**Background**

Nurseries, clinics and small offices want visitors checked at the door when no one is free to stand there. A specialist maker, selling through dealers, needs a tabletop reception robot: a camera head that turns and nods above a 7-inch touch screen. It stands on a counter, finds a visitor's face, reads its temperature without contact, checks for a mask, and talks. Small children will touch it.

The maker has a general workshop and assembly room. It can call on outside machining, sheet metal, moulding, casting, printing, finishing, rubber, electronics and cable suppliers.

**Goals**

- The head turns at least 70° and nods at least 15° each way from straight ahead, and sweeps 140° in about 2 s.
- It hears a visitor while it is speaking.
- A light on the front shows that it is running.
- A child's finger pushed in anywhere round the moving neck is never squeezed with more than 15 N.
- Dealers can replace cameras, screen and computer with hand tools and break no glue.

**Constraints**

- 100 robots a year.
- Head facing forward: at most 280 mm wide, 230 mm deep and 380 mm high, including every lead except the supply lead.
- Mass at most 3 kg.
- Supply: the maker's stock adapter, 12 V and 4 A, with a 5.5 by 2.1 mm barrel plug. Normal draw 20 W.
- A press of 5 N anywhere on the screen must neither tip nor damage it.
- People will pick it up by the head.
- Indoor use up to 30 °C, ten hours a day.

# The design

**Where the neck should bend**

The head has to carry a colour camera, a thermal camera and two microphones. I allow 0.4 kg for head and neck, 0.2 kg for what turns beneath them, 1.2 kg for torso, screen and computer, and 0.7 kg for the base. That is 2.5 kg.

The first choice is the place of the nodding axis. Inside the head, 50 mm above the neck's entry, it would need a slot under the chin: a 29 mm neck swinging 20° each way takes 29 + 2 × 50 × tan 20° = 65 mm, and one end of it shuts at every nod. That is a finger trap at a child's eye level. So neck and head nod as one piece, and pan and tilt axes cross just under the collar's rim, 215 mm above the table. Round that crossing the neck cover becomes a ball of 24 mm radius. A ball keeps the same 4.5 mm to the body's 28.5 mm throat however it tilts.

I take ±80° of pan and ±20° of tilt, with hard stops 3° beyond. A screw head under the yoke meets the screw heads on two posts for pan. A screw head in an arc slot stops the tilt.

**Torque, and a way through for the leads**

For the worst tilt load I put all 0.4 kg at the eye line, 92 mm up and 49 mm forward. At 20° down the lever is 92 sin 20° + 49 cos 20° = 78 mm, so the torque is 0.30 N·m. A small 5 V bus servo stalls at 0.93 N·m and lasts at about a fifth of that, 0.19 N·m. Direct drive fails, and it would also block the centre, where the leads must pass. A 2:1 spur stage at 90% gives 0.33 N·m continuously and 1.4 N·m at the servo's current limit. Pan needs much less, but the same servo and brass pinion serve both axes.

The gears are module 0.8, 28 to 56 teeth. At 1.4 N·m the tooth force is 1.4 / 0.0224 = 63 N. The pan wheel is acetal and quiet. The tilt wheel is only a sector, 4 mm thick, and also holds the stop screw, so it is steel.

Four leads go up the middle in a 7.4 mm bundle. Their plugs have to pass too, so I take a 13 mm bore in the pan spindle, a 20 mm journal and two 20 × 32 × 7 mm bearings. A wave spring loads both with 90 N. Lifting the robot by its head pulls 25 N up the spindle, so the spring doesn't yield. The USB leads twist 83° over 260 mm, or 319° a metre, and are robot cable made for 360°.

The tilt yoke is milled from 80 × 40 mm box tube with 4 mm walls, which saves hollowing a block. Tube isn't accurate, so both bearing faces are cut from the floor's bore. One flanged bearing is pressed in and locates the head. The other slides in its seat, with a wave washer under its flange that loads both bearings with about 14 N.

**Fingers at the collar**

The neck stands in a narrow collar, and this gap does close when the head nods. With a hard rim 27 mm from the axis, 1.4 N·m would press at least 1.4 / 0.027 = 52 N on a finger. Limiting the servo's current relies on software. Instead the top 16 mm of the shoulder is a separate silicone collar of 40 Shore A, snapped over a bead. I estimate that it gives way to a 12 mm finger at about 10 N. Above its ball, the neck stays about 12 mm from the hard dome even at the stops, and the chin about 25 mm above the screen housing.

**A frame inside thin covers**

If the torso shell carried the neck, every repair inside it would mean taking the head off. So a frame carries head and screen: a 3 mm steel base plate, two legs of 2 mm aluminium, and a 3 mm steel neck plate. The torso shell then slides off backwards. Dowels place the frame; screws only clamp it.

At 100 sets a year, moulds for nine covers would not be repaid. Tub, deck and torso are large with a flat end to start on, so they are printed in ABS with 3 mm walls. Bezel, screen back, dome, neck cover, head and face have curved skins and overhanging details, so they are sintered in PA12, which needs no supports. All are painted. Only the collar gets a mould, in two parts.

The screen leans back 12°. Its sockets face right, with about 13 mm between board and housing wall, while an HDMI plug's grip is 23 mm long. The leads therefore leave through the side, loop outside and enter the torso through a grommet. They are exposed, but easy to unplug.

The cameras look out through the eyes. The colour camera has an acrylic window; acrylic blocks thermal infrared, so the other eye has chalcogenide glass. The microphones listen at the corners of the smile through sealed 3 mm ducts. The speakers are in the base, over 200 mm away.

The power board lies in the base with the computer on 45 mm pillars above it. A rocker switch at the back cuts everything, drives included. A green lamp shines through the dome.

**Putting it together**

Base plate and power board go into the tub, then deck and computer. The neck is built complete on its frame and lowered on. The screen hangs on the legs, the torso slides in from behind, and head shell and face close the top. The face comes off with four screws, on leads long enough to unplug it 100 mm out. The screen comes off once the torso is off. The computer takes longest: torso and screen off, then four screws and the neck lifted out.

**Against the brief**

- Size: met. About 250 mm wide over the lead loops, 202 mm deep, 337 mm high and about 340 mm looking up, where 280, 230 and 380 mm are allowed. Turned and nodding, the head's corners sweep about 135 mm from the pan axis, so the counter needs that room.
- Mass: met, 2.5 kg of 3 kg.
- Range: met, ±80° and ±20° for ±70° and ±15°.
- Sweep: to be tested. At 90°/s, 140° takes 1.6 s; the servo must hold 30 rev/min under load.
- Supply: the inlet fits the plug. Computer, screen, sensors and fan take 14.9 W, which leaves about 5 W for losses, motion and sound. At 5 V the 14.9 W draw 2.98 A from a 3 A converter, which must give way to a larger one. 20 W as an average is to be tested; a stalled servo takes more for a moment.
- Finger force: to be tested, also where the sector's teeth pass the throat; 10 N is an estimate.
- Screen press: met but for the display's glass. At the opening's top edge it tips with 4.9 N × 0.165 m = 0.81 N·m, against at least 24.5 N × 0.038 m = 0.93 N·m from the weight. The leg flanges see about 8 MPa and yield at about 190 MPa. Whether the display's glass bears 5 N isn't shown; its maker must say.
- A child's pull: missed. Pulled forward at the eye line, 307 mm up, the robot tips over its front feet at less than 24.5 N × 0.062 m / 0.307 m = 5 N, so a small child could pull it off the counter. The base must latch into a bracket screwed to the counter, released by hand for carrying. Still to be worked out are the pull to allow for, from the sides too, and a latch, with its hold on the base, that bears it.
- Lifting by the head: met for a straight lift, 25 N against the spring's 90 N. By one ear it puts 25 N × 0.115 m = 2.9 N·m on the nylon socket: to be tested.
- Running light: met, 5 mm across, with its centre 6 mm above the screen housing.
- Hearing over its own voice: to be tested.
- Faces, masks, temperature and speech: to be tested; the buyer must first say what temperature error is allowed.
- Ten hours at 30 °C: to be tested. The fan cools the heat sink, but doesn't draw air through the slots.
- Dealer repair: met; only screws and plugs hold the three.
- 100 a year: met with one mould.

Weak spots: neither axis has a brake, so the head may sink to its stop when switched off. There is no slip clutch, and the pinions have no outer bearing. What gears and servo shafts bear when a child forces the head round must be worked out before release, and a clutch added if that is too little. The tilt sector's teeth pass the hard throat with only about 1 mm, so each printed dome must be checked there. The two speaker plugs can be swapped.

Each servo has its own plug on the power board. A shared one would carry its full 3 A with both servos stalled, and 3.6 A if their software limit failed; apart, each carries at most 1.8 A. These two plugs can be swapped without harm, since both carry the same supply and bus.

The model that follows doesn't yet have the counter bracket or the larger converter, which hold up its release.

design.py (build123d, millimetres) builds the pieces and their assembly, and ends with product, the parts list, where each made piece names the folder of its shop programs. Its other words: bodies: what moves as one, the first standing still; joins: how the copies of a body hold; joints: a tree, each at 0 in the pose drawn; couples: gears, screws, belts and cables; cables: drawn only; order: each copy with the way it comes from, and how far; show: about six seconds of the product at work; yearly: how many are made in a year; spec: the ratings, loads, sizes and flows of such a product; drives: what moves each axis; tools: tool points with their payload; tolerances: datums, sizes and fits that matter, by piece. Part 1 of 3:

FILE: design.py
"""Tabletop reception robot: a camera head on a pan and tilt neck, above a 7-inch touch screen."""

import math
from functools import cache

from build123d import *


# ---------------------------------------------------------------- axes
NECK_Z = 215                                   # pan and tilt cross here, under the collar
PAN, TILT = -7, 16
PAN_RANGE, TILT_RANGE, OVERRUN = 80, 20, 3     # each way from straight ahead; the stops lie OVERRUN beyond

# ---------------------------------------------------------------- walls and fastenings
WALL, HEAD_WALL, SHEET, PLATE_T, PCB = 3, 2, 2, 3, 1.6
SEAM, PLAY, LEAD_IN, EDGE_BREAK, SLIP = 0.5, 0.3, 0.5, 0.3, 0.2
PRINT_PLAY, SCREEN_GAP = 0.5, 1                # in a printed seat; between the screen and the shells round it
ROOT, RIB = 1, 2                               # a boss reaches ROOT into its wall
THROUGH = 130                                  # longer than any cut
M2, M25, M3, M5 = 2, 2.5, 3, 5
CLOSE_M2, CLEAR_M2, CLEAR_M25, CLEAR_M3, COARSE_M3 = 2.1, 2.4, 2.8, 3.4, 3.6
DOWEL, SMALL_DOWEL, DOWEL_PROUD = (3, 10), (2.5, 6), 3   # ISO 2338; a long one stands DOWEL_PROUD under its plate
PRESS, SNUG, DOWEL_PLAY = 0.01, 0.02, 0.1      # a seat is reamed PRESS under; the mating hole is reamed SNUG over, or drilled DOWEL_PLAY over
TIE, TIE_SLOT, TIE_HOLE = (2.5, 1), (3.5, 2), 3        # a cable tie's band, and its way through sheet or a milled wall
INSERT_D, INSERT_L, INSERT_HOLE = 4, 4, 6
BOSS_D, WELL_D, WELL_OUT = 9, 6.5, 10.5
PILOT_D, PILOT_L, SMALL_BOSS_D = 1.7, 5.6, 5.5   # for 2.2 mm tapping screws
CLINCH_D, HEAD_M3, CONTACT = 4.2, 5.5, 0.04    # a socket's contacts press on its plug by CONTACT
SINK_M2_D, SECTOR_SINK, PINION_SINK = 4.2, 2.2, 2

# ---------------------------------------------------------------- base
BASE_HALF, BASE_FRONT, BASE_WIDEST, BASE_BACK = 88, -117, -35, 85
FULL_FRONT, FULL_BACK, ELLIPSE = 0.88, 0.66, 0.55    # how square a quarter of an oval is
FLOOR_Z, SEAM_Z, DECK_Z = 5, 36.5, 46
TUB_ROWS = [(FLOOR_Z, 20), (6.5, 17), (11, 13), (24, 6), (SEAM_Z, 1.5)]       # height, inset from the widest outline
DECK_ROWS = [(SEAM_Z + SEAM, 1.5), (42, 0), (46, 0.5), (54, 2), (76, 7)]
LIP_ROOT, LIP_HALF, LIP_SIDE_Z, LIP_TOP_Z = 51, 47, 69, 73
LIP_CROWN_R, LIP_CORNER_R, LIP_ROOT_R, LIP_EDGE_R = 250, 10, 6, 1.5
NOTCH_Z, NOTCH_FOOT, NOTCH_HALF, NOTCH_DEPTH, NOTCH_LEAN = 44, 12, 17, 4, 11
TAB_W, TAB_DROP, TAB_R, NOTCH_R = 16, 2.5, 9, 5
TONGUE_H, TONGUE_ROOT, TONGUE_BORE = 3.5, 7, 7   # above the seam, below it, inset
RAMP = [(-110, DECK_Z), (-86, 55)]             # y and z: the deck's rim sweeps up under the screen's corners
DECK_HOLE, DECK_HOLE_Y = (110, 110), -7
CURB_HALF, CURB_H = 50, 3                      # the torso's stop
REST_HALF, REST_TOP, SADDLE_Z = 77, -45, 50    # the cradle behind the lip
FOOT_D, FOOT_TIP, FOOT_SINK = 18, 7, 0.5
FEET = [(s * x, y) for x, y in ((50, -62), (42, 38)) for s in (-1, 1)]
SHELL_SCREWS = [(s * x, y) for x, y in ((61, -46), (28, 53)) for s in (-1, 1)]
NOSE_SCREW, NOSE_Z, WELL_Z, LUG_ANGLES = (0, -89), 38, 41, (180, 0, 90, 90)    # seats lie at whole layers above the floor
PORT_Y, PORT_Z, PORT_W, PORT_H, SWITCH_CUT = 69, 22, 28, 18, (19.4, 13.1)      # sunk panel of the power switch
SPEAKERS, SPEAKER_BOX, SPEAKER_EARS, SPEAKER_Z = [(-30, -76), (30, -76)], (40, 28, 12), 48, 9.5
EAR_Z, EAR_T, GRILLE_X, GRILLE_SLOTS, GRILLE_PITCH, GRILLE_SLOT = 4, 1.5, 27, 5, 5, (20, 2.5)

# ---------------------------------------------------------------- chassis
PLATE_Z, PLATE_HALF, PLATE_FRONT, PLATE_BACK, PLATE_TAIL, PLATE_STEP, PLATE_SEAT, CORNER_R = 12, 67, -60, 46, 46, -39, 2.8, 3
PLATE_TOP = PLATE_Z + PLATE_T
PLATE_SCREWS = [(x, y) for y in (-28, 22) for x in (-46, 46)]
FRAME_HALF, FRAME_TOP, FRAME_FRONT, FRAME_BACK, BEND_R = 54, 143, -52, 36, 2
FRAME_FOOT, FOOT_FRONT, FOOT_BACK, KNEE_Z = 67, -35, 4, 26
FOOT_X = 62
FRAME_SCREWS = [(side * FOOT_X, y) for y in (-28, -3) for side in (-1, 1)]
BASE_DOWELS, NECK_DOWELS = [(side * FOOT_X, (FOOT_FRONT + FOOT_BACK) / 2) for side in (-1, 1)], [(-38, -35), (38, -35)]
FLANGE_HALF, FLANGE_LOW, FLANGE_HIGH, HANGER = 72, -36, 12, 12
LEG_WINDOW, LEG_WINDOW_AT, LEG_WINDOW_R, LEDGE_X, BEND_RELIEF = (56, 52), (-8, 96), 8, 32, 3
LEDGE_Z, LEDGE_SCREWS = FRAME_TOP - PLATE_T - SHEET, [(x, y) for y in (-44, 8) for x in (-40, 40)]
POWER_AT, POWER_SIZE, POWER_HOLES, STANDOFF_L = (0, 3), (76, 86), (66, 76), 8
# on the power board; the first seven, and the fuse, lie in the open behind the computer
HEADERS = {"inlet": (-22, 36), "switch": (-3, 36), "computer": (29, 28), "pan servo": (-33, 25), "tilt servo": (-13, 26), "lamp": (-24, 26), "audio": (21, 38),
           "serial": (-33, -23), "left speaker": (-2, -38), "right speaker": (20, -38)}
BOARD_R, PLUG_H = 2, 8
POWER_PLUG_H, SWITCH_PITCH = 18, 3             # the mated plugs of switch and computer; Molex Micro-Fit 3.0
COMPUTER_AT, COMPUTER_SIZE, COMPUTER_HOLES, PILLAR_L = (0, -27), (100, 80), (86, 58), 45
COMPUTER_EDGE, HEAT_SINK, HEAT_SINK_Y, HEAT_SINK_Z, HEAT_SINK_HOLES, HEAT_SINK_BASE = 47, (58, 40, 17), -5, 11, (50, 32), 4
FAN, FAN_H, FAN_HOLES, GUARD_T = 40, 10, 32, 1
HDMI, USB_A, MICRO_USB = (14, 4.5, 8), (12, 4.5, 11), (7, 2, 5)    # plug noses of HDMI type A and USB 2.0: width, height, length
BARREL_D, BARREL_L, JACK_D, JACK_L = 5.5, 9, 3.5, 14               # 5.5 x 2.1 supply barrel, 3.5 mm audio jack
VIDEO_GRIP, USB_GRIP, TOUCH_GRIP, AUDIO_GRIP, BARREL_GRIP = (19, 9, 23, 2), (15, 8, 16, 4), (10, 7, 20, 8), (7, 21), (9, 20)
LANE_R, LOOP_Z, LOOP_R = 2.2, 92, 15           # four leads rise side by side through the spindle, from a slack loop behind the fan
TIE_Y, BUNDLE_D, HEAD_BUNDLE_D, LEAD_D = 28, 7.4, 6.6, 3
HDMI_PORT, DC_PORT = (24, 5.5), (42, 8)
USB_PORTS = [(x, z) for z in (5.5, 14) for x in (4, -14)]

# ---------------------------------------------------------------- screen housing: u across, v up, w out of the face
LEAN, SCREEN_Y, SCREEN_Z = 12, -93, 125
HOUSING_CORNER, HOUSING_BOW, HOUSING_BLEND, HOUSING_RISE = (93, 68), (104, 79), 19, 2
HOUSING_DEPTH, HOUSING_SPLIT = 24, 14
BEZEL_ROWS = [(-HOUSING_SPLIT, 0), (-10, 0.5), (-5, 3.5), (-1.5, 8), (0, 11)]  # w, inset
BACK_ROWS = [(-HOUSING_DEPTH, 5), (-23, 3), (-20, 1), (-HOUSING_SPLIT - SEAM, 0)]
OPENING, OPENING_BEVEL, BEZEL_WALL = (154, 84), 1.5, 2.5
GLASS, GLASS_W, DISPLAY_W, DISPLAY_BOARD, DISPLAY_EARS = (165, 100), -3.5, -10, (165, 107), (157, 115)
GASKET, GASKET_GAP = 1.5, 1                    # foam, free and squeezed
RAILS, RAIL_H, RAIL_PLAY = (120, 60), 4, 0.5
BACK_SLOTS, BACK_SLOT_V, BACK_SLOT_PITCH, BACK_SLOT, BACK_INSETS = 9, 30, 10, (40, 3), (6.5, 4.8)
PLUG_W, VIDEO_V, TOUCH_V, AUDIO_V, PLUG_WAYS = -15, 29, 11, -4, [(21, 10), (11, 8), (9, 8)]
SCREEN_SCREWS = [(u, v) for v in (-27, 4) for u in (-65, 65)]

# ---------------------------------------------------------------- torso and shoulder
TORSO_TOP, SHOULDER_GAP = 184, 1
# height, half width, front, back
TORSO_ROWS = [(DECK_Z, 86, -116, 82), (80, 84, -114, 80), (130, 81, -110, 76), (160, 77, -106, 71), (TORSO_TOP, 70, -99, 61)]
SHOULDER_R, TORSO_MOUTH = 7, 51
SIDE_SLOTS, SLOT_W, SLOT_V, SLOT_PITCH, SLOT = 6, -38, -20, 13, (16, 3)
REAR_SLOTS, REAR_SLOT_Z, REAR_SLOT_PITCH, REAR_SLOT = 7, 108, 8, (50, 3)
GROMMET_AT, GROMMET_HOLE, GROMMET_D, GROMMET_BORE, GROMMET_LIP = (84, 10, 62), 22, 26, 8, 2.5   # the hole passes an HDMI plug
SOCKET_AT, SOCKET_HOLE, SOCKET_SEAT = (-83, 10, 86), 8.2, 20                   # supply inlet
ANTENNA, ANTENNA_AT = (40, 10, 0.5), (52, -62)                                 # u and v on the deck's back rest
LUG_L, SEAT_L = 40, 8                                                          # before the wall trims them
DOME_Z, COLLAR_Z, COLLAR_R = TORSO_TOP + SHOULDER_GAP, 228, 23.5
COLLAR_DIP = [(-32, 221.5), (-10, 225.5), (4, 229)]   # y and z of an arc
DOME_OUT = [(54, DOME_Z), (53, 194), (49.5, 202), (42, 210.5), (32, 219), (26.5, 224), (25, COLLAR_Z)]   # radius, height
COLLAR_SEAT_R, COLLAR_SEAT_Z = 38.5, 212       # the collar is soft; it lies flush in a rebate of the dome
THROAT_R, THROAT_Z, THROAT_WALL = 28.5, 209.5, 2.5   # the dome's hard mouth, which ends level with the tilt axis
BEAD, BEAD_H, COLLAR_KEY = 0.6, 1.5, (4, 2)    # the collar snaps over a bead on the throat, and a key clocks it
DOME_IN = [(51, DOME_Z), (50, 193.5), (47, 200.5), (39, THROAT_Z)]
COLLAR_IN = [(THROAT_R + THROAT_WALL + BEAD, NECK_Z + SEAM), (27, 219.5), (24, 223.5), (COLLAR_R, COLLAR_Z)]
NECKLINE_HALF, NECKLINE_Z, NECKLINE_TOP, NECKLINE_R, NECKLINE_DEPTH = 17, 212, 224, 12, 1
PAD_X = 54.5
PAD_ROWS = [(DOME_Z, 9, -34, 20), (193, 7, -29, 13), (198.5, 4.5, -21, 4), (200.5, 2, -14, -3)]   # height, half width, front, back
DOME_LEGS, LEG_D, APRON_W, APRON_FRONT, APRON_BACK = [(x, y) for y in (-26, 26) for x in (-38, 38)], 8, 86, -55, -28
LAMP_Y, LAMP_Z, LAMP_RISE, PIPE_D, PIPE_PROUD = -49, 203, 35, 5, 0.5
PIPE_IN, PIPE_FLANGE, LAMP_BOARD_W, LAMP_BOARD, LAMP_HOLES = -5, (7, 1.5), -9, (26, 12), 19
LAMP_LEAD_D, LAMP_TIE_Z = 2.6, 165             # the lamp's lead is tied to the dome's front left leg, outside the gears

# ---------------------------------------------------------------- neck drives
MODULE, PINION_TEETH, WHEEL_TEETH, BACKLASH, PRESSURE_ANGLE = 0.8, 28, 56, 0.1, 20
RATIO, CENTRES = WHEEL_TEETH / PINION_TEETH, MODULE * (PINION_TEETH + WHEEL_TEETH) / 2
SERVO, SERVO_NOSE, SERVO_HOLES = (20, 34, 23), 9.5, (16, 30)       # Dynamixel XC330 case
SERVO_R, SERVO_PILOT, SERVO_PLAY, SERVO_POCKET = 2, 1.6, 0.1, 1.5
HORN_D, HORN_H, HORN_PCD = 16, 3, 12
PINION_H, PINION_PILOT, PINION_BORE = 6, 1, 5
PAN_BEARING, INNER_RING_D, OUTER_RING_BORE, SPACER_H = (20, 32, 7), 23.8, 28.5, 4   # 6804
WAVE_SPRING, WAVES, WAVE_GAP = (31.6, 25, 0.4), 3, 2               # 3.8 free; at WAVE_GAP it loads both pan bearings with 90 N
SHOULDER_D, LIP_D, SPACER_PLAY, JOURNAL_PLAY, SPIGOT_PLAY, GEAR_PLAY = 23.5, 29, 0.1, 0.01, 0.04, 0.1
BLOCK, BLOCK_R, LIP_H, SHELF_H, SHELF_W, SHELF_END, BLOCK_HOLES, BLOCK_TAP = 42, 4, 4, 6, 26, -61, 32, 8
BLOCK_DOWELS, DOWEL_HOLE = [(-18.5, 0), (18.5, 0)], 4.5
JOURNAL_L = 2 * PAN_BEARING[2] + SPACER_H
BLOCK_H = LIP_H + JOURNAL_L + WAVE_GAP
BLOCK_Z = FRAME_TOP - PLATE_T - BLOCK_H
SPINDLE_BORE, SPINDLE_FLANGE_D, SPINDLE_NECK, SPINDLE_SEAT, SPIGOT_D, SPIGOT_H, SPINDLE_PCD = 13, 34, 6, 10, 17, 4, 24
HUB_D, HUB_H, HUB_TAP, WHEEL_DOWEL = 29, 8, 8, (0, 18)             # the yoke seats on the hub; the wheel lies round it, pinned to the yoke
MOUTH_R = 1.2                                  # on the ends of the leads' way through spindle and post
NUT_AF, NUT_H, NUT_NOSE, NUT_PITCH, THREAD_LEAD, RELIEF = 27, 9, 4.5, 1, 0.7, (18.4, 2)
WHEEL_H = HUB_H - GEAR_PLAY
SPINDLE_Z = BLOCK_Z + LIP_H + JOURNAL_L
WHEEL_Z = SPINDLE_Z + SPINDLE_SEAT
YOKE_Z = WHEEL_Z + HUB_H
YOKE_W, YOKE_WALL, YOKE_FRONT, YOKE_BACK, YOKE_SHOULDER, YOKE_TIE = 40, 4, -18, 34, 15, (-10, -41)
YOKE_CROWN, YOKE_FLANK, YOKE_BEVEL, YOKE_FILLET = 16, 28, 3, 6     # the cheeks' bevelled crowns complete the neck's ball at both sides
PAN_STOP_R, STOP_POST, TILT_STOP_R, STOP_SLOT, SERVO_GAP_Y = 29, (8, 3.2, 9), 17.5, 6.5, -20.5
TILT_BEARING, TILT_FLANGE, TILT_INNER_D, TILT_BALLS = (5, 14, 5), (16, 1), 7.4, (9.5, 2.4)   # F605; its balls' circle and size
FIXED_SEAT, FLOATING_SEAT = TILT_BEARING[1] - PRESS, TILT_BEARING[1] + SNUG    # the right bearing locates the head; the left one slides in its cheek
TILT_WASHER, WASHER_GAP = (17, 14.2, 0.25), 0.6    # under the left flange; 1.3 free, it loads both bearings with 14 N, or 8 to 20 N as seats, post and bearings stray
SPOT_D, FLANGE_X = 18, 19.5                    # both cheeks are spot-faced from the pan axis, so that no fit rests on the tube's own faces
SPOT_X = (FLANGE_X, FLANGE_X - WASHER_GAP)     # right, left
PIVOT_HEAD, PIVOT_JOURNAL, PIVOT_L = (7, 3.5), 4.5, 14
TRUNNION_D, TRUNNION_X = 9, FLANGE_X + TILT_FLANGE[1] - TILT_BEARING[2]
POST_D, POST_BORE, POST_HUB_D, POST_TAIL_D, POST_FLATS, POST_TAIL, POST_SHOULDER, POST_TOP = 20, 12, 34, 26, 22, 14, 5, 66
POST_SCREWS_Z, POST_EDGE, SOCKET_D, SCREW_SEAT = (48, 59), 1, 25, 14.5
MESH_ANGLE, SECTOR_H, SECTOR_SPAN, SECTOR_HUB, SECTOR_LOBE = -53, 4, 35, 6.5, (-8, -10.5)
SECTOR_SCREWS, SECTOR_DOWEL = [(-3.5, -9.5), (3.5, -9.5)], (9, -2)

# ---------------------------------------------------------------- head: u across, v up the face, w out of it
RAKE, FACE_D, FACE_T = 6, 58, 3
# depth behind the face, crown, brow (u, v), cheek (u, v), chin, blend
HEAD_ROWS = [(0, 112, 100, 107, 119, 53, 23, 17), (20, 119, 101, 110, 118, 56, 28, 15), (42, 127, 101, 112, 116, 61, 32, 13), (62, 129, 98, 112, 110, 66, 36, 12),
             (76, 126, 85, 110, 95, 68, 40, 12), (87, 118, 61, 107, 69, 70, 47, 12), (92, 108, 38, 102, 42, 72, 58, 10)]
NECK_ROWS = [(POST_SHOULDER, 14), (13, 14.5), (21, 16), (29, 20)]              # height over the tilt axis, radius
FLARE_ROWS = [(29 + SEAM, 20.2, 20.2), (35, 24.5, 23), (40, 31, 25), (45, 42, 26), (51, 54, 26)]   # height, half width, half depth
COVER_SEAT, SCREW_FLAT = 17, (8, 4, 43)
SKIRT_R, SKIRT_HALF, SKIRT_DROP, SKIRT_BLEND = 24, 15, 8, 3.5    # a ball as wide as the neck, which fills collar and throat at any tilt
SKIRT_RUNOUT, SECTOR_ROOM = (3, 7), (8, -9)    # the flats fade into the neck; x and y at which the sector's pocket begins
TIE_POST, TIE_POST_Y, HEAD_TIE_Z = (4, 16, 10), 7.5, 79            # thickness, height, width of its head
GUSSET = [(19.5, 30.5), (23, 35.5), (30, 41), (42, 47)]                        # along the wall to each side
KEEL = [(-36, 35.5), (-22, 37), (-19.5, 30.5), (19.5, 30.5), (24.5, 42.5), (31.5, 46), (39, 56.5)]   # and from front to back
CHIN_NOTCH_U, CHIN_NOTCH = 14, (6, 3)          # two notches under the chin, at which the face is prised off
EYES, EYE_D, EYE_CREST_D, EYE_RIM_D, EYE_RIM_H, EYE_SINK = [(-50, 86), (50, 86)], 16, 21, 25, 1.5, 1
EYE_BORE, EYE_FLANGE, WINDOW_D, WINDOW_T, WINDOW_SEAT = 11, (19, 1.5), 13, 1, (13.2, 1.5)
SMILE_HALF, SMILE_V, SMILE_SAG, SMILE_DEPTH, SMILE_SLIT, DIMPLE_D = 16, 58, (5, 10), 1, 1.5, 3
MIC_BOARD, MIC_SEAT, MIC_HOLES, MIC_V, MIC_W = (54, 15), (42, 15), 48, 56, -7
SLIT_DEPTH, MIC_WINDOW_D = 2, 4.5              # each dimple is the sealed duct of one microphone
FACE_SCREWS, FACE_BOSS_W, FACE_SEAT, FACE_LIP = [(u, v) for v in (72, 96) for u in (-78, 78)], -12, 4, (4, 1.8)
BRACKET, BRACKET_W, BRACKET_SCREWS, BRACKET_WINDOW = (138, 36), -16, (48, 22), (28, 20)
CAMERA_BOARD, CAMERA_HOLES, CAMERA_SPACER, CAMERA_CUT, LENS_H = 32, 28, 4, 20, 17   # M12 board camera

UP = (Align.CENTER, Align.CENTER, Align.MIN)
DOWN = (Align.CENTER, Align.CENTER, Align.MAX)


# ================================================================ places
def polar(r, angle):
    return r * math.cos(math.radians(angle)), r * math.sin(math.radians(angle))


def grid(size, centre=(0, 0)):
    return [(centre[0] + sx * size[0] / 2, centre[1] + sy * size[1] / 2) for sy in (-1, 1) for sx in (-1, 1)]


def ring(pcd):
    return [polar(pcd / 2, 45 + 90 * k) for k in range(4)]


def at(spots, z):
    return [(x, y, z) for x, y in spots]


FLIP = Rot(180, 0, 0)
SCREEN = Pos(0, SCREEN_Y, SCREEN_Z) * Rot(90 - LEAN, 0, 0)
LAMP = Pos(0, LAMP_Y, LAMP_Z) * Rot(90 - LAMP_RISE, 0, 0)
PORT = Pos(0, PORT_Y, PORT_Z) * Rot(-90, 0, 0)
FACE = Rot(90 - RAKE, 0, 0) * Pos(0, 0, FACE_D)
SIDE = Plane.YZ.location
GROMMET = Pos(GROMMET_AT) * SIDE
SOCKET = Pos(SOCKET_AT) * Rot(0, -90, 0)
TURN = Rot(0, 0, PAN)
YOKE = Pos(0, 0, NECK_Z) * TURN
HEAD = YOKE * Rot(TILT, 0, 0)
POWER = Pos(*POWER_AT, PLATE_Z + STANDOFF_L)
COMPUTER = Pos(*COMPUTER_AT, PLATE_TOP + PILLAR_L)
PAN_SERVO = Pos(0, -CENTRES, BLOCK_Z + SHELF_H)
TILT_SERVO = YOKE * SIDE * Pos(*polar(CENTRES, MESH_ANGLE), YOKE_WALL - YOKE_W / 2)
HALF_TOOTH = 180 / PINION_TEETH
PAN_HORN = PAN_SERVO * Pos(0, 0, SERVO[2]) * Rot(0, 0, HALF_TOOTH - RATIO * PAN)
TILT_HORN = TILT_SERVO * Pos(0, 0, SERVO[2]) * Rot(0, 0, MESH_ANGLE + HALF_TOOTH - RATIO * TILT)
SERVO_SCREWS = grid(SERVO_HOLES, (0, SERVO_NOSE - SERVO[1] / 2))
PAN_STOPS = [polar(PAN_STOP_R, 90 + s * (PAN_RANGE + OVERRUN + math.degrees(HEAD_M3 / PAN_STOP_R))) for s in (-1, 1)]
TILT_STOP = polar(TILT_STOP_R, MESH_ANGLE)
LEG_TIES = [(TIE_Y, LOOP_Z), (TIE_Y, GROMMET_AT[2])]
TIE_SLOTS = [(y, z + side * (BUNDLE_D + TIE_SLOT[1]) / 2) for y, z in LEG_TIES for side in (-1, 1)]
MICROPHONES = [(-SMILE_HALF, SMILE_V), (SMILE_HALF, SMILE_V)]
MIC_SCREWS = [(-MIC_HOLES / 2, MIC_V), (MIC_HOLES / 2, MIC_V)]
LAMP_SCREWS = [(-LAMP_HOLES / 2, 0), (LAMP_HOLES / 2, 0)]
SPEAKER_SCREWS = [(x + s * SPEAKER_EARS / 2, y) for x, y in SPEAKERS for s in (-1, 1)]
EYE_LINE = (0, EYES[0][1])
CAMERA_SCREWS = [spot for eye in EYES for spot in grid((CAMERA_HOLES, CAMERA_HOLES), eye)]
CAMERA_W = BRACKET_W - SHEET - CAMERA_SPACER


# ================================================================ sections and skins
def even(rows, count=12):
    """Rows at even steps on curves through the given ones, so that a loft doesn't bulge."""
    steps = [math.hypot(b[0] - a[0], max(abs(v - u) for u, v in zip(a[1:], b[1:]))) for a, b in zip(rows, rows[1:])]
    rates = [[(v - u) / h for u, v in zip(a, b)] for a, b, h in zip(rows, rows[1:], steps)]
    slopes = [rates[0], *([2 * p * q / (p + q) if p * q > 0 else 0 for p, q in zip(a, b)] for a, b in zip(rates, rates[1:])), rates[-1]]
    out = []
    for i in range(count):
        s, k = i * sum(steps) / (count - 1), 0
        while k < len(steps) - 1 and s > steps[k]:
            s, k = s - steps[k], k + 1
        t, h = s / steps[k], steps[k]
        out.append([(1 + 2 * t) * (1 - t) ** 2 * a + t * (1 - t) ** 2 * h * p + t * t * (3 - 2 * t) * b + t * t * (t - 1) * h * q
                    for a, b, p, q in zip(rows[k], rows[k + 1], slopes[k], slopes[k + 1])])
    return out


def oval(z, half, front, back, widest=None, fulls=(ELLIPSE, ELLIPSE)):
    """A level oval of four quarters; front and back may differ in depth and fullness."""
    y = (front + back) / 2 if widest is None else widest
    quarters = []
    for side, end, full, way in ((1, back, fulls[1], 1), (-1, back, fulls[1], -1), (-1, front, fulls[0], 1), (1, front, fulls[0], -1)):
        poles = [(side * half * a, y + (end - y) * b, z) for a, b in ((1, 0), (1, full), (full, 1), (0, 1))]
        quarters.append(Edge.make_bezier(*poles[::way]))
    return Face(Wire(quarters))


def blended(w, corners, inset=0):
    """An outline through corners (u, v, blend), counter-clockwise; a corner with no blend bows the side between two others."""
    count, points, blends = len(corners), [], []
    for k, (u, v, blend) in enumerate(corners):
        here = Vector(u, v, w)
        a = (here - Vector(*corners[k - 1][:2], w)).normalized()
        b = (Vector(*corners[(k + 1) % count][:2], w) - here).normalized()
        points.append(here + Vector(0, 0, 1).cross(a + b) * (inset / (1 + a.dot(b))))
        blends.append(blend and blend - inset * a.cross(b).Z / (1 + a.dot(b)))

    def joint(i, j):
        i, j = (i, j) if blends[i] else (j, i)
        return points[i] + (points[j] - points[i]).normalized() * blends[i]

    return Face(Wire([Edge.make_bezier(joint((k - 1) % count, k), points[k], joint(k, (k + 1) % count)) for k in range(count)]))


def base_section(z, inset):
    return oval(z, BASE_HALF - inset, BASE_FRONT + inset, BASE_BACK - inset, BASE_WIDEST, (FULL_FRONT, FULL_BACK))


def housing_section(w, inset):
    (u, v), (bow_u, bow_v), r = HOUSING_CORNER, HOUSING_BOW, HOUSING_BLEND
    corners = [(bow_u, 0, 0), (u, v, r), (0, bow_v, 0), (-u, v, r), (-bow_u, 0, 0), (-u, -v, r), (0, -bow_v, 0), (u, -v, r)]
    return Pos(0, HOUSING_RISE) * blended(w, corners, inset)


def head_section(depth, crown, brow_u, brow_v, cheek_u, cheek_v, chin, blend, inset=0):
    right = [(cheek_u / 2, (cheek_v + chin) / 2 - 0.5, 0), (cheek_u, cheek_v, blend), ((cheek_u + brow_u) / 2 + 2, (cheek_v + brow_v) / 2, 0), (brow_u, brow_v, blend)]
    return blended(-depth, [(0, chin, cheek_u / 4), *right, (0, crown, 0), *[(-u, v, r) for u, v, r in right[::-1]]], inset)


def face_section(depth, inset=0):
    """The head's outline just behind the face."""
    return head_section(*(a + (b - a) * depth / HEAD_ROWS[1][0] for a, b in zip(*HEAD_ROWS[:2])), inset)


@cache
def tub_skin(wall=0):
    rise = lambda z: z + wall * (SEAM_Z - z) / (SEAM_Z - FLOOR_Z) + bool(wall) * (z - FLOOR_Z) / (SEAM_Z - FLOOR_Z)
    return Solid.make_loft([base_section(rise(z), inset + wall).outer_wire() for z, inset in even(TUB_ROWS)])


@cache
def torso_skin(wall=0):
    drop = lambda z: z - wall * (z - DECK_Z) / (TORSO_TOP - DECK_Z) - bool(wall) * (TORSO_TOP - z) / (TORSO_TOP - DECK_Z)
    return Solid.make_loft([oval(drop(z), half - wall, front + wall, back - wall, BASE_WIDEST, (FULL_FRONT, FULL_BACK)).outer_wire() for z, half, front, back in even(TORSO_ROWS, 16)])


@cache
def head_skin(wall=0):
    shrink = 1 - wall / HEAD_ROWS[-1][0]
    return Solid.make_loft([(FACE * head_section(row[0] * shrink, *row[1:], wall)).outer_wire() for row in even(HEAD_ROWS, 14)])


def gear_outline(teeth):
    """An involute spur gear with a tooth on +x."""
    pitch_r = MODULE * teeth / 2
    base_r, root_r, tip_r = pitch_r * math.cos(math.radians(PRESSURE_ANGLE)), pitch_r - 1.25 * MODULE, pitch_r + MODULE
    involute = lambda r: math.degrees(math.tan(a := math.acos(min(base_r / r, 1))) - a)
    half = lambda r: 90 / teeth - math.degrees(BACKLASH / 2 / pitch_r) + involute(pitch_r) - involute(r)
    low_r, edges = pitch_r - MODULE * 0.85, []
    for k in range(teeth):
        mid, step = 360 * k / teeth, 360 / teeth
        flank = lambda side, centre=mid: [polar(r, centre + side * half(r)) for r in (low_r, pitch_r, tip_r)]
        edges += [Edge.make_three_point_arc(*flank(-1)), Edge.make_line(flank(-1)[2], flank(1)[2]), Edge.make_three_point_arc(*flank(1)[::-1]),
                  Edge.make_three_point_arc(flank(1)[0], polar(root_r, mid + step / 2), flank(-1, mid + step)[0])]
    return Face(Wire(edges))


def circles(part, radius, *heights):
    """The round edges about z that have this radius and lie at these heights."""
    return [e for e in part.edges().filter_by(GeomType.CIRCLE) if abs(e.radius - radius) < 0.01 and e.is_closed and any(abs(e.arc_center.Z - z) < 0.01 for z in heights)]


def side_circles(part, radius, x):
    """The round edges about x that have this radius and lie this far to either side."""
    return [e for e in part.edges().filter_by(GeomType.CIRCLE) if abs(e.radius - radius) < 0.01 and abs(abs(e.arc_center.X) - x) < 0.01]


def dowel_sockets(spots, z, depth):
    """Printed sockets, sunk by depth (negative: downward), with a lead-in; the first is a slot, so that their spacing may stray."""
    with BuildPart() as sockets:
        for spot, stretch in zip(spots, (ROOT, 0)):
            for height, d in ((0, DOWEL[0] + PLAY + 2 * LEAD_IN), (math.copysign(LEAD_IN, depth), DOWEL[0] + PLAY), (depth, DOWEL[0] + PLAY)):
                with BuildSketch(Plane.XY.offset(z + height)), Locations(spot):
                    SlotOverall(d + stretch, d)
            loft(ruled=True)
    return sockets.part


# ================================================================ base
def make_base_tub():
    inside = FLOOR_Z + ROOT
    with BuildPart() as tub:
        add(tub_skin())
        add(tub_skin(WALL), mode=Mode.SUBTRACT)
        # tongue that centres the deck, on a ramp out of the wall
        tongue = DECK_ROWS[0][1] + WALL + PRINT_PLAY
        loft([base_section(SEAM_Z - TONGUE_ROOT, tongue + PLAY), base_section(SEAM_Z, tongue - PRINT_PLAY - PLAY)])
        extrude(base_section(SEAM_Z - ROOT, tongue), amount=ROOT + TONGUE_H, dir=(0, 0, 1))
        extrude(base_section(SEAM_Z - TONGUE_ROOT - ROOT, TONGUE_BORE), amount=2 * TONGUE_ROOT, dir=(0, 0, 1), mode=Mode.SUBTRACT)
        # sunk panel of the switch
        with Locations(PORT):
            Box(PORT_W + 2 * SHEET, PORT_H + 2 * SHEET, SHEET, align=DOWN)
            panel = Box(PORT_W + 2 * SHEET, PORT_H + 2 * SHEET, BASE_BACK - PORT_Y, align=UP, mode=Mode.PRIVATE)
        add(panel & tub_skin(WALL / 2))
        with BuildSketch(Plane(PORT)):
            RectangleRounded(PORT_W, PORT_H, SHEET)
        extrude(amount=THROUGH, mode=Mode.SUBTRACT)
        with BuildSketch(Plane(PORT)):
            Rectangle(*SWITCH_CUT)
        extrude(amount=-2 * WALL, mode=Mode.SUBTRACT)
        # screw wells up to the deck and the base plate; ribs tie the tall ones to the wall
        with BuildPart(mode=Mode.PRIVATE) as ribs:
            with Locations(*[Pos(x, y, FLOOR_Z) * Rot(0, 0, angle) for (x, y), angle in zip([*SHELL_SCREWS, NOSE_SCREW], (*LUG_ANGLES, -90))]):
                Box(THROUGH, RIB, SEAM_Z - TONGUE_ROOT - RIB - FLOOR_Z, align=(Align.MIN, Align.CENTER, Align.MIN))
            add(tub_skin(WALL / 2), mode=Mode.INTERSECT)
        add(ribs.part)
        for spots, top, seat in ((SHELL_SCREWS, WELL_Z, WALL), ([NOSE_SCREW], NOSE_Z, WALL), (PLATE_SCREWS, PLATE_Z, PLATE_SEAT)):
            with Locations(*at(spots, inside)):
                Cylinder(WELL_OUT / 2, top - inside, align=UP)
            with Locations(*at(spots, 0)):
                Cylinder(WELL_D / 2, top - seat, align=UP, mode=Mode.SUBTRACT)
                Cylinder(CLEAR_M3 / 2, top, align=UP, mode=Mode.SUBTRACT)
        # sockets for the base plate's dowels, and the way to the frame's screws
        with Locations(*at(BASE_DOWELS, inside)):
            Cylinder(BOSS_D / 2, PLATE_Z - inside, align=UP)
        add(dowel_sockets(BASE_DOWELS, PLATE_Z, -DOWEL_PROUD - LEAD_IN), mode=Mode.SUBTRACT)
        with Locations(*FRAME_SCREWS):
            Cylinder(WELL_D / 2, PLATE_Z, align=UP, mode=Mode.SUBTRACT)
        # speaker seats and grilles
        with BuildSketch(Plane.XY.offset(inside)):
            with Locations(*SPEAKERS):
                RectangleRounded(*SPEAKER_BOX[:2], CORNER_R)
                RectangleRounded(SPEAKER_BOX[0] - 2 * RIB, SPEAKER_BOX[1] - 2 * RIB, RIB, mode=Mode.SUBTRACT)
        extrude(amount=SPEAKER_Z - inside)
        with Locations(*at(SPEAKER_SCREWS, SPEAKER_Z + EAR_Z)):
            Cylinder(SMALL_BOSS_D / 2, SPEAKER_Z + EAR_Z - inside, align=DOWN)
            Cylinder(PILOT_D / 2, PILOT_L, align=DOWN, mode=Mode.SUBTRACT)
        with BuildSketch():
            with Locations(*[(side * GRILLE_X, SPEAKERS[0][1]) for side in (-1, 1)]), GridLocations(GRILLE_PITCH, 0, GRILLE_SLOTS, 1):
                SlotOverall(*GRILLE_SLOT, rotation=90)
        extrude(amount=SPEAKER_Z, mode=Mode.SUBTRACT)
        with Locations(*at(FEET, FLOOR_Z + FOOT_SINK)):
            Cylinder(FOOT_D / 2 + PLAY, FLOOR_Z, align=DOWN, mode=Mode.SUBTRACT)
    return tub.part


def below_screen(z, w):
    """y and z of the point at this height that lies w in front of the screen's face."""
    return SCREEN_Y + (z - SCREEN_Z) * math.tan(math.radians(LEAN)) - w / math.cos(math.radians(LEAN)), z


def corners_at(sketch, x):
    return [v for v in sketch.vertices() if abs(abs(v.X) - x) < 0.1]


def make_base_deck():
    with BuildPart() as deck:
        loft([base_section(*row) for row in even(DECK_ROWS, 14)])
        # all above the deck goes, but the lip in front of the screen
        with BuildSketch(Plane.XZ) as sky:
            right = [(LIP_HALF, LIP_SIDE_Z), (LIP_ROOT, DECK_Z), (THROUGH, DECK_Z), (THROUGH, THROUGH)]
            Polygon((0, LIP_TOP_Z), *right, *[(-x, z) for x, z in right[::-1]], align=None)
            for x, radius in ((0, LIP_CROWN_R), (LIP_HALF, LIP_CORNER_R), (LIP_ROOT, LIP_ROOT_R)):
                fillet(corners_at(sky, x), radius)
        extrude(amount=THROUGH, both=True, mode=Mode.SUBTRACT)
        fillet([e for e in deck.edges().filter_by(GeomType.BSPLINE) if min(v.Z for v in e.vertices()) > DECK_Z - 0.1], LIP_EDGE_R)
        with BuildSketch(Plane.YZ) as cradle:
            saddle = [(SADDLE_Z, SCREEN_GAP), (SADDLE_Z, RIB - HOUSING_DEPTH), (DECK_Z, RIB - HOUSING_DEPTH)]
            Polygon(*[below_screen(*point) for point in saddle], (THROUGH, DECK_Z), (THROUGH, THROUGH), below_screen(THROUGH, SCREEN_GAP), align=None)
            fillet(cradle.vertices().sort_by(Axis.X)[0], RIB)
        extrude(amount=THROUGH, both=True, mode=Mode.SUBTRACT)
        # sunk notch between the lip's two tabs
        height, sunk = LIP_TOP_Z - NOTCH_Z, Pos(0, BASE_FRONT + NOTCH_DEPTH, NOTCH_Z) * Rot(90 - NOTCH_LEAN, 0, 0)
        with BuildSketch(Plane(sunk)) as notch:
            right = [(NOTCH_FOOT, 0), (NOTCH_HALF, height - TAB_DROP), (NOTCH_HALF + TAB_W, height - 1), (NOTCH_HALF + TAB_W, 2 * height)]
            Polygon(*right, *[(-u, v) for u, v in right[::-1]], align=None)
            for u, radius in ((NOTCH_HALF, TAB_R), (NOTCH_FOOT, NOTCH_R)):
                fillet(corners_at(notch.sketch_local, u), radius)
        extrude(amount=2 * NOTCH_DEPTH, mode=Mode.SUBTRACT)
        # fine seam down the middle of the notch and the rim
        with Locations(sunk):
            Box(SEAM, height, 2 * SEAM, align=(Align.CENTER, Align.MIN, Align.CENTER), mode=Mode.SUBTRACT)
        with BuildSketch(Plane.YZ):
            Polygon(*[(BASE_FRONT + inset + SEAM, z) for z, inset in DECK_ROWS[:3]], (-THROUGH, DECK_Z), (-THROUGH, DECK_ROWS[0][0]), align=None)
        extrude(amount=SEAM / 2, both=True, mode=Mode.SUBTRACT)
        # ramps at both sides, which cradle the screen's corners
        low, behind = DECK_Z - ROOT, -HOUSING_DEPTH - SEAM
        with BuildPart():
            loft([base_section(z, inset + LIP_EDGE_R + SLIP) for z, inset in ((low, DECK_ROWS[2][1]), (RAMP[1][1] + ROOT, DECK_ROWS[3][1]))])
            with BuildSketch(Plane.YZ):
                Polygon((RAMP[0][0], low), below_screen(low, behind), below_screen(RAMP[1][1], behind), *RAMP[::-1], align=None)
            extrude(amount=THROUGH, both=True, mode=Mode.INTERSECT)
            extrude(SCREEN * housing_section(0, -SCREEN_GAP), amount=2 * HOUSING_DEPTH, both=True, mode=Mode.SUBTRACT)
            Box(2 * (LIP_HALF - RIB), 2 * THROUGH, 2 * THROUGH, mode=Mode.SUBTRACT)
        # back rest, which closes the torso under the screen and carries the antennas
        with BuildSketch(Plane.YZ):
            rear, top = -HOUSING_DEPTH - SCREEN_GAP - WALL, on_screen_back(REST_TOP)[1]
            Polygon(*[below_screen(*point) for point in ((low, behind), (low, rear), (top, rear), (top, behind))], align=None)
        extrude(amount=REST_HALF, both=True)
        # curb that stops the torso's back wall; its flared gaps guide the rear lugs
        with BuildSketch(Plane.XY.offset(low)):
            _, half, front, back = TORSO_ROWS[0]
            for inset, mode in ((WALL + PRINT_PLAY, Mode.ADD), (2 * WALL + PRINT_PLAY, Mode.SUBTRACT)):
                add(oval(0, half - inset, front + inset, back - inset, BASE_WIDEST, (FULL_FRONT, FULL_BACK)), mode=mode)
            Rectangle(2 * CURB_HALF, THROUGH, align=(Align.CENTER, Align.MIN), mode=Mode.INTERSECT)
            with Locations(*SHELL_SCREWS[2:]):
                gap, throat = BOSS_D / 2 + PLAY, back - 3 * WALL - SHELL_SCREWS[2][1]
                right = [(gap, 0), (gap, throat), (gap + WALL, throat + 3 * WALL)]
                Polygon(*right, *[(-x, y) for x, y in right[::-1]], align=None, mode=Mode.SUBTRACT)
        extrude(amount=CURB_H + ROOT)
        extrude(base_section(DECK_Z - WALL, DECK_ROWS[0][1] + WALL), amount=DECK_Z, dir=(0, 0, -1), mode=Mode.SUBTRACT)
        with Locations((*NOSE_SCREW, NOSE_Z)):
            Cylinder(BOSS_D / 2, DECK_Z - WALL + ROOT - NOSE_Z, align=UP)
            Cylinder(INSERT_D / 2, INSERT_HOLE, align=UP, mode=Mode.SUBTRACT)
        with Locations(*at(SHELL_SCREWS, WELL_Z)):
            Cylinder(WELL_OUT / 2, DECK_Z - WELL_Z - ROOT, align=UP)
        # way through for the frame and its feet
        with BuildSketch(Plane.XY.offset(DECK_Z)):
            with Locations((0, DECK_HOLE_Y)):
                RectangleRounded(*DECK_HOLE, RIB)
            with Locations((0, (FOOT_FRONT + FOOT_BACK) / 2)):
                RectangleRounded(2 * FRAME_FOOT + WALL, FOOT_BACK - FOOT_FRONT + WALL, RIB)
            with Locations(*SHELL_SCREWS):
                Circle(CLEAR_M3 / 2)
        extrude(amount=WELL_Z - DECK_Z, mode=Mode.SUBTRACT)
    return deck.part


def make_base_plate():
    with BuildPart() as plate:
        with BuildSketch() as outline:
            right = [(FRAME_HALF, PLATE_FRONT), (FRAME_HALF, PLATE_STEP), (PLATE_HALF, PLATE_STEP), (PLATE_HALF, FOOT_BACK), (PLATE_TAIL, PLATE_BACK)]
            Polygon(*right, *[(-x, y) for x, y in right[::-1]], align=None)
            fillet(outline.vertices(), CORNER_R)
            for spots, d in ((PLATE_SCREWS, M3), (FRAME_SCREWS, CLEAR_M3), (BASE_DOWELS, DOWEL[0] - PRESS), (grid(COMPUTER_HOLES, COMPUTER_AT), M25),
                             (grid(POWER_HOLES, POWER_AT), CLINCH_D)):
                with Locations(*spots):
                    Circle(d / 2, mode=Mode.SUBTRACT)
        extrude(amount=PLATE_T)
    return plate.part


def on_screen_back(v, behind=0):
    """y and z of a point on the back of the screen housing."""
    point = (SCREEN * Pos(0, v, -HOUSING_DEPTH - behind)).position
    return point.Y, point.Z


def leg_outline():
    """y and z round the flat of a frame leg, from the foot's bend up the front to the top bend and down the back."""
    low, high, bend = PLATE_TOP + SHEET + BEND_R, LEDGE_Z - BEND_R, SHEET + BEND_R
    front = [on_screen_back(v, bend + back) for v, back in ((FLANGE_LOW, BEND_RELIEF), (FLANGE_LOW, 0), (FLANGE_HIGH, 0), (FLANGE_HIGH, BEND_RELIEF))]
    return [(FOOT_FRONT, low), (FOOT_FRONT, KNEE_Z), *front, (FRAME_FRONT, high - BEND_RELIEF), (FRAME_FRONT, high),
            (FRAME_BACK, high), (FRAME_BACK, DECK_Z), (FOOT_BACK, KNEE_Z), (FOOT_BACK, low)]


def leg_holes():
    """Place and diameter of each hole in the right leg's foot, ledge and flange; z runs into the sheet."""
    foot = [(FRAME_SCREWS, CLINCH_D), (BASE_DOWELS, DOWEL[0] + DOWEL_PLAY)]
    ledge = [(LEDGE_SCREWS + DOME_LEGS, CLEAR_M3), (NECK_DOWELS, DOWEL[0] + DOWEL_PLAY)]
    faces = [(Pos(0, 0, PLATE_TOP), Location(), foot), (Pos(0, 0, LEDGE_Z + SHEET), FLIP, ledge), (SCREEN * Pos(0, 0, -HOUSING_DEPTH), FLIP, [(SCREEN_SCREWS, CLEAR_M3)])]
    return [(face * Pos(x, y) * turn, d) for face, turn, holes in faces for spots, d in holes for x, y in spots if x > 0]


def make_right_leg():
    inner, bend = FRAME_HALF - SHEET, SHEET + BEND_R
    with BuildPart() as leg:
        with BuildSketch(Plane.YZ.offset(inner)):
            Polygon(*leg_outline()[::-1], align=None)
            with Locations(LEG_WINDOW_AT):
                RectangleRounded(*LEG_WINDOW, LEG_WINDOW_R, mode=Mode.SUBTRACT)
            with Locations(*TIE_SLOTS):
                RectangleRounded(*TIE_SLOT, LEAD_IN, mode=Mode.SUBTRACT)
        extrude(amount=SHEET, dir=(1, 0, 0))
        # ledge under the neck plate
        with BuildSketch(Plane.XZ.offset(-FRAME_BACK)), Locations((FRAME_HALF - bend, LEDGE_Z - BEND_R)):
            Circle(bend)
            Circle(BEND_R, mode=Mode.SUBTRACT)
            Rectangle(bend, bend, align=Align.MIN, mode=Mode.INTERSECT)
            with Locations((0, bend)):
                Rectangle(FRAME_HALF - bend - LEDGE_X, SHEET, align=Align.MAX)
        extrude(amount=FRAME_BACK - FRAME_FRONT)
        # foot, and the flange that carries the screen
        for plane, z, reach, length in ((Plane.XZ.offset(-FOOT_BACK), PLATE_TOP, FRAME_FOOT, FOOT_BACK - FOOT_FRONT),
                                        (Plane(SCREEN * Pos(0, FLANGE_LOW, -HOUSING_DEPTH) * Rot(-90, 0, 0)), 0, FLANGE_HALF, FLANGE_HIGH - FLANGE_LOW)):
            with BuildSketch(plane), Locations((inner + bend, z + bend)):
                Circle(bend)
                Circle(BEND_R, mode=Mode.SUBTRACT)
                Rectangle(bend, bend, align=Align.MAX, mode=Mode.INTERSECT)
                with Locations((0, -bend)):
                    Rectangle(reach - inner - bend, SHEET, align=Align.MIN)
            extrude(amount=length)
        for place, d in leg_holes():
            with Locations(place):
                Cylinder(d / 2, SHEET, align=UP, mode=Mode.SUBTRACT)
    return leg.part


def make_left_leg():
    with BuildPart() as leg:
        add(make_right_leg())
        mirror(about=Plane.YZ, mode=Mode.REPLACE)
    return leg.part


def make_neck_plate():
    """The top of the frame, which also backs the pan bearings' spring and carries the pan stops."""
    with BuildPart() as plate:
        with BuildSketch():
            with Locations((0, (FRAME_FRONT + FRAME_BACK) / 2)):
                RectangleRounded(2 * (FRAME_HALF - SHEET - BEND_R), FRAME_BACK - FRAME_FRONT, CORNER_R)
            with Locations((0, SERVO_GAP_Y)):
                RectangleRounded(SHELF_W, THROUGH, SHEET, align=(Align.CENTER, Align.MAX), mode=Mode.SUBTRACT)
            for spots, d in (([(0, 0)], LIP_D), (grid((BLOCK_HOLES, BLOCK_HOLES)) + DOME_LEGS, CLEAR_M3), (PAN_STOPS + LEDGE_SCREWS, M3),
                             (NECK_DOWELS, DOWEL[0] - PRESS), (BLOCK_DOWELS, SMALL_DOWEL[0] + DOWEL_PLAY)):
                with Locations(*spots):
                    Circle(d / 2, mode=Mode.SUBTRACT)
        extrude(amount=PLATE_T)
    return plate.part


def make_board(size, holes, hole_d):
    with BuildPart() as board:
        with BuildSketch():
            RectangleRounded(*size, BOARD_R)
            with Locations(*holes):
                Circle(hole_d / 2, mode=Mode.SUBTRACT)
        extrude(amount=PCB)
    return board.part


def make_power_board():
    return make_board(POWER_SIZE, grid(POWER_HOLES), M3 + SLIP)


def make_lamp_board():
    return make_board(LAMP_BOARD, LAMP_SCREWS, M25 + SLIP)

# ================================================================ torso and shoulder
def make_torso_shell():
    with BuildPart() as torso:
        add(torso_skin())
        fillet(torso.faces().sort_by(Axis.Z)[-1].edges(), SHOULDER_R)
        with BuildPart(mode=Mode.SUBTRACT) as room:
            add(torso_skin(WALL))
            fillet(room.faces().sort_by(Axis.Z)[-1].edges(), SHOULDER_R - WALL)
        # screw lugs grow from the wall
        with BuildPart(mode=Mode.PRIVATE) as inside:
            with BuildSketch(Plane.XY.offset(DECK_Z)):
                for (x, y), angle in zip(SHELL_SCREWS, LUG_ANGLES):
                    with Locations(Pos(x, y) * Rot(0, 0, angle) * Pos(LUG_L / 2, 0)):
                        SlotCenterToCenter(LUG_L, BOSS_D)
            extrude(amount=INSERT_HOLE + RIB)
            add(torso_skin(WALL / 2), mode=Mode.INTERSECT)
        add(inside.part)
        split(bisect_by=Plane(SCREEN).offset(-HOUSING_DEPTH - SCREEN_GAP), keep=Keep.BOTTOM)
        with Locations(*at(SHELL_SCREWS, DECK_Z)):
            Cylinder(INSERT_D / 2, INSERT_HOLE, align=UP, mode=Mode.SUBTRACT)
        # open to the front, it slides on round the dome's legs
        with BuildSketch(Plane.XY.offset(TORSO_TOP)):
            Circle(TORSO_MOUTH)
            Rectangle(APRON_W + 2 * SHOULDER_GAP, THROUGH, align=(Align.CENTER, Align.MAX))
        extrude(amount=-SHOULDER_R, mode=Mode.SUBTRACT)
        # air slots, in a column behind the screen and at the back
        with BuildSketch(Plane(SCREEN * Rot(0, 90, 0))):
            with Locations(*[(-SLOT_W, SLOT_V + k * SLOT_PITCH) for k in range(SIDE_SLOTS)]):
                SlotOverall(*SLOT, rotation=LEAN)
        extrude(amount=BASE_HALF, both=True, mode=Mode.SUBTRACT)
        with BuildSketch(Plane.XZ):
            with Locations(*[(0, REAR_SLOT_Z + k * REAR_SLOT_PITCH) for k in range(REAR_SLOTS)]):
                SlotOverall(*REAR_SLOT)
        extrude(amount=-BASE_BACK, mode=Mode.SUBTRACT)
        # flat seats of the grommet and the supply socket
        for place, seat, hole in ((GROMMET, GROMMET_D, GROMMET_HOLE), (SOCKET, SOCKET_SEAT, SOCKET_HOLE)):
            with Locations(place):
                Cylinder(seat / 2 + RIB, SEAT_L, align=DOWN)
                Cylinder(hole / 2, 2 * SEAT_L, mode=Mode.SUBTRACT)
                with Locations((0, 0, -WALL)):
                    Cylinder(seat / 2 + PLAY, SEAT_L, align=DOWN, mode=Mode.SUBTRACT)
    return torso.part


@cache
def shoulder_skin():
    """The outside that dome and collar share."""
    with BuildPart() as skin:
        with BuildSketch(Plane.XZ):
            with BuildLine():
                Spline(*DOME_OUT)
                Polyline(DOME_OUT[-1], (0, COLLAR_Z), (0, DOME_Z), DOME_OUT[0])
            make_face()
        add(revolve(mode=Mode.PRIVATE).rotate(Axis.Z, 90))
    return skin.part


def throat(height):
    """The spigot on top of the dome, with its bead and key; the collar's room is the same, up to this height."""
    r, low = THROAT_R + THROAT_WALL, NECK_Z - BEAD_H
    with BuildPart() as spigot:
        with BuildSketch(Plane.XZ):
            Polygon((0, COLLAR_SEAT_Z), (r, COLLAR_SEAT_Z), (r, low), (r + BEAD, low), (r + BEAD, height), (0, height), align=None)
        revolve()
        with Locations((0, 0, COLLAR_SEAT_Z)):
            Box(COLLAR_KEY[0], r + COLLAR_KEY[1], height - COLLAR_SEAT_Z, align=(Align.CENTER, Align.MIN, Align.MIN))
    return spigot.part


def collar_outside():
    with BuildPart() as outside:
        with Locations((0, 0, COLLAR_SEAT_Z)):
            Cylinder(COLLAR_SEAT_R, THROUGH, align=UP)
        add(shoulder_skin(), mode=Mode.INTERSECT)
        # neckline, sunk into its front
        with BuildSketch(Plane.XZ) as neckline:
            right = [(NECKLINE_HALF, NECKLINE_TOP), (NECKLINE_HALF, COLLAR_Z + WALL)]
            Polygon((0, NECKLINE_Z), *right, *[(-x, z) for x, z in right[::-1]], align=None)
            fillet(corners_at(neckline, 0), NECKLINE_R)
        add(extrude(amount=THROUGH, mode=Mode.PRIVATE) - Pos(0, NECKLINE_DEPTH, -NECKLINE_DEPTH) * shoulder_skin(), mode=Mode.SUBTRACT)
        # the rim dips in front
        with BuildSketch(Plane.YZ):
            with BuildLine():
                ThreePointArc(*COLLAR_DIP)
                Polyline(COLLAR_DIP[2], (COLLAR_DIP[0][0], COLLAR_DIP[2][1]), COLLAR_DIP[0])
            make_face()
        extrude(amount=THROUGH, both=True, mode=Mode.SUBTRACT)
    return outside.part


def collar_room():
    low = COLLAR_IN[0][1]
    with BuildPart() as room:
        with BuildSketch(Plane.XZ):
            with BuildLine():
                Spline(*COLLAR_IN)
                Polyline(COLLAR_IN[-1], (0, COLLAR_Z), (0, low), COLLAR_IN[0])
            make_face()
        revolve()
        add(throat(low))
    return room.part


def make_collar():
    """Silicone of 40 Shore A in the dome's colour. It is all that the tilting neck comes near, and gives way to a 12 mm finger at about 10 N."""
    with BuildPart() as collar:
        add(collar_outside())
        add(collar_room(), mode=Mode.SUBTRACT)
    return collar.part


def make_shoulder_dome():
    with BuildPart() as dome:
        add(shoulder_skin())
        # rebate and spigot for the collar
        with Locations((0, 0, COLLAR_SEAT_Z)):
            Cylinder(COLLAR_SEAT_R, THROUGH, align=UP, mode=Mode.SUBTRACT)
        add(throat(NECK_Z))
        chamfer(dome.faces().sort_by(Axis.Z)[-1].edges(), BEAD)
        for side in (-1, 1):
            loft([Pos(side * PAD_X, 0) * oval(*row) for row in even(PAD_ROWS, 8)])
        # apron, which closes the torso's top up to the screen
        with BuildSketch(Plane.XY.offset(DOME_Z + 0.5)), Locations((0, APRON_FRONT)):
            Rectangle(APRON_W, APRON_BACK - APRON_FRONT, align=(Align.CENTER, Align.MIN))
        extrude(amount=-WALL)
        with Locations((0, 0, DOME_Z)):
            Cylinder(DOME_IN[0][0], WALL, align=DOWN, mode=Mode.SUBTRACT)
        with BuildSketch(Plane.XZ):
            with BuildLine():
                Spline(*DOME_IN)
                Polyline(DOME_IN[-1], (THROAT_R, THROAT_Z), (THROAT_R, COLLAR_Z), (0, COLLAR_Z), (0, DOME_Z), DOME_IN[0])
            make_face()
        add(revolve(mode=Mode.PRIVATE).rotate(Axis.Z, 90), mode=Mode.SUBTRACT)
        fillet(circles(dome, THROAT_R, THROAT_Z, NECK_Z), ROOT)
        # legs down to the frame, the front pair with toes for its dowels, and the lamp's seats
        with BuildPart(mode=Mode.PRIVATE) as inside:
            with BuildSketch(Plane.XY.offset(FRAME_TOP)):
                for leg, dowel in zip(DOME_LEGS, NECK_DOWELS):
                    SlotCenterPoint(leg, dowel, LEG_D)
                Rectangle(2 * THROUGH, 2 * DOME_LEGS[2][1], mode=Mode.SUBTRACT)
            extrude(amount=LEG_D)
            add(dowel_sockets(NECK_DOWELS, FRAME_TOP, INSERT_HOLE), mode=Mode.SUBTRACT)
            with Locations(*at(DOME_LEGS, FRAME_TOP)):
                Cylinder(LEG_D / 2, THROAT_Z - FRAME_TOP, align=UP)
                Cylinder(INSERT_D / 2, INSERT_HOLE, align=UP, mode=Mode.SUBTRACT)
            with Locations(*[LAMP * Pos(u, v, LAMP_BOARD_W) for u, v in LAMP_SCREWS]):
                Cylinder(SMALL_BOSS_D / 2, -LAMP_BOARD_W - WALL + ROOT, align=UP)
                Cylinder(PILOT_D / 2, PILOT_L, align=UP, mode=Mode.SUBTRACT)
            with Locations(LAMP * Pos(0, 0, PIPE_IN)):
                Cylinder(BOSS_D / 2, -PIPE_IN - WALL / 2, align=UP)
            with BuildSketch(Plane.XZ):
                mid_wall = [((a + c) / 2, (b + d) / 2) for (a, b), (c, d) in zip(DOME_OUT, DOME_IN)]
                Polygon(*mid_wall, (mid_wall[-1][0], COLLAR_Z), (THROUGH, COLLAR_Z), (THROUGH, DOME_Z), align=None)
            revolve(mode=Mode.SUBTRACT)
        add(inside.part)
        with Locations(LAMP):
            Cylinder((PIPE_D + PRINT_PLAY) / 2, -2 * LAMP_BOARD_W, mode=Mode.SUBTRACT)
    return dome.part


def make_light_pipe():
    with BuildPart() as pipe:
        Cylinder(PIPE_D / 2, PIPE_PROUD - PIPE_IN, align=UP)
        Cylinder(PIPE_FLANGE[0] / 2, PIPE_FLANGE[1], align=DOWN)
        chamfer(circles(pipe, PIPE_D / 2, PIPE_PROUD - PIPE_IN), LEAD_IN)
    return pipe.part


# ================================================================ screen
def make_screen_bezel():
    with BuildPart() as bezel:
        loft([housing_section(*row) for row in even(BEZEL_ROWS, 8)])
        depth = lambda w: w * (HOUSING_SPLIT + 1 - BEZEL_WALL) / HOUSING_SPLIT - BEZEL_WALL
        loft([housing_section(depth(w), inset * 0.85 + BEZEL_WALL) for w, inset in even(BEZEL_ROWS, 8)], mode=Mode.SUBTRACT)
        with BuildSketch():
            RectangleRounded(OPENING[0] + 2 * OPENING_BEVEL, OPENING[1] + 2 * OPENING_BEVEL, 1 + OPENING_BEVEL)
        with BuildSketch(Plane.XY.offset(-OPENING_BEVEL)):
            RectangleRounded(*OPENING, 1)
        loft(mode=Mode.SUBTRACT)
        with BuildSketch():
            RectangleRounded(*OPENING, 1)
        extrude(amount=-BEZEL_WALL, mode=Mode.SUBTRACT)
        # bosses under the display's ears, and rails that locate its glass
        with Locations(*at(grid(DISPLAY_EARS), DISPLAY_W)):
            Cylinder(LEG_D / 2, INSERT_HOLE, align=UP)
            with Locations((0, 0, INSERT_HOLE)):
                Cone(LEG_D / 2, LEG_D / 4, RIB, align=UP)
            Cylinder(INSERT_D / 2, INSERT_L + ROOT, align=UP, mode=Mode.SUBTRACT)
        with BuildSketch(Plane.XY.offset(PLAY - BEZEL_WALL)):
            with GridLocations(0, GLASS[1] + RIB + 2 * RAIL_PLAY, 1, 2):
                Rectangle(RAILS[0], RIB)
            with GridLocations(GLASS[0] + RIB + 2 * RAIL_PLAY, 0, 2, 1):
                Rectangle(RIB, RAILS[1])
        extrude(amount=-RAIL_H)
        extrude(plug_ways(), amount=THROUGH, mode=Mode.SUBTRACT)
    return bezel.part


def plug_ways():
    """Openings for the three plugs in the housing's right side."""
    with BuildSketch(Plane.YZ.offset(GLASS[0] / 2)) as ways:
        for v, size in zip((VIDEO_V, TOUCH_V, AUDIO_V), PLUG_WAYS):
            with Locations((v, PLUG_W)):
                RectangleRounded(*size, 2)
    return ways.sketch
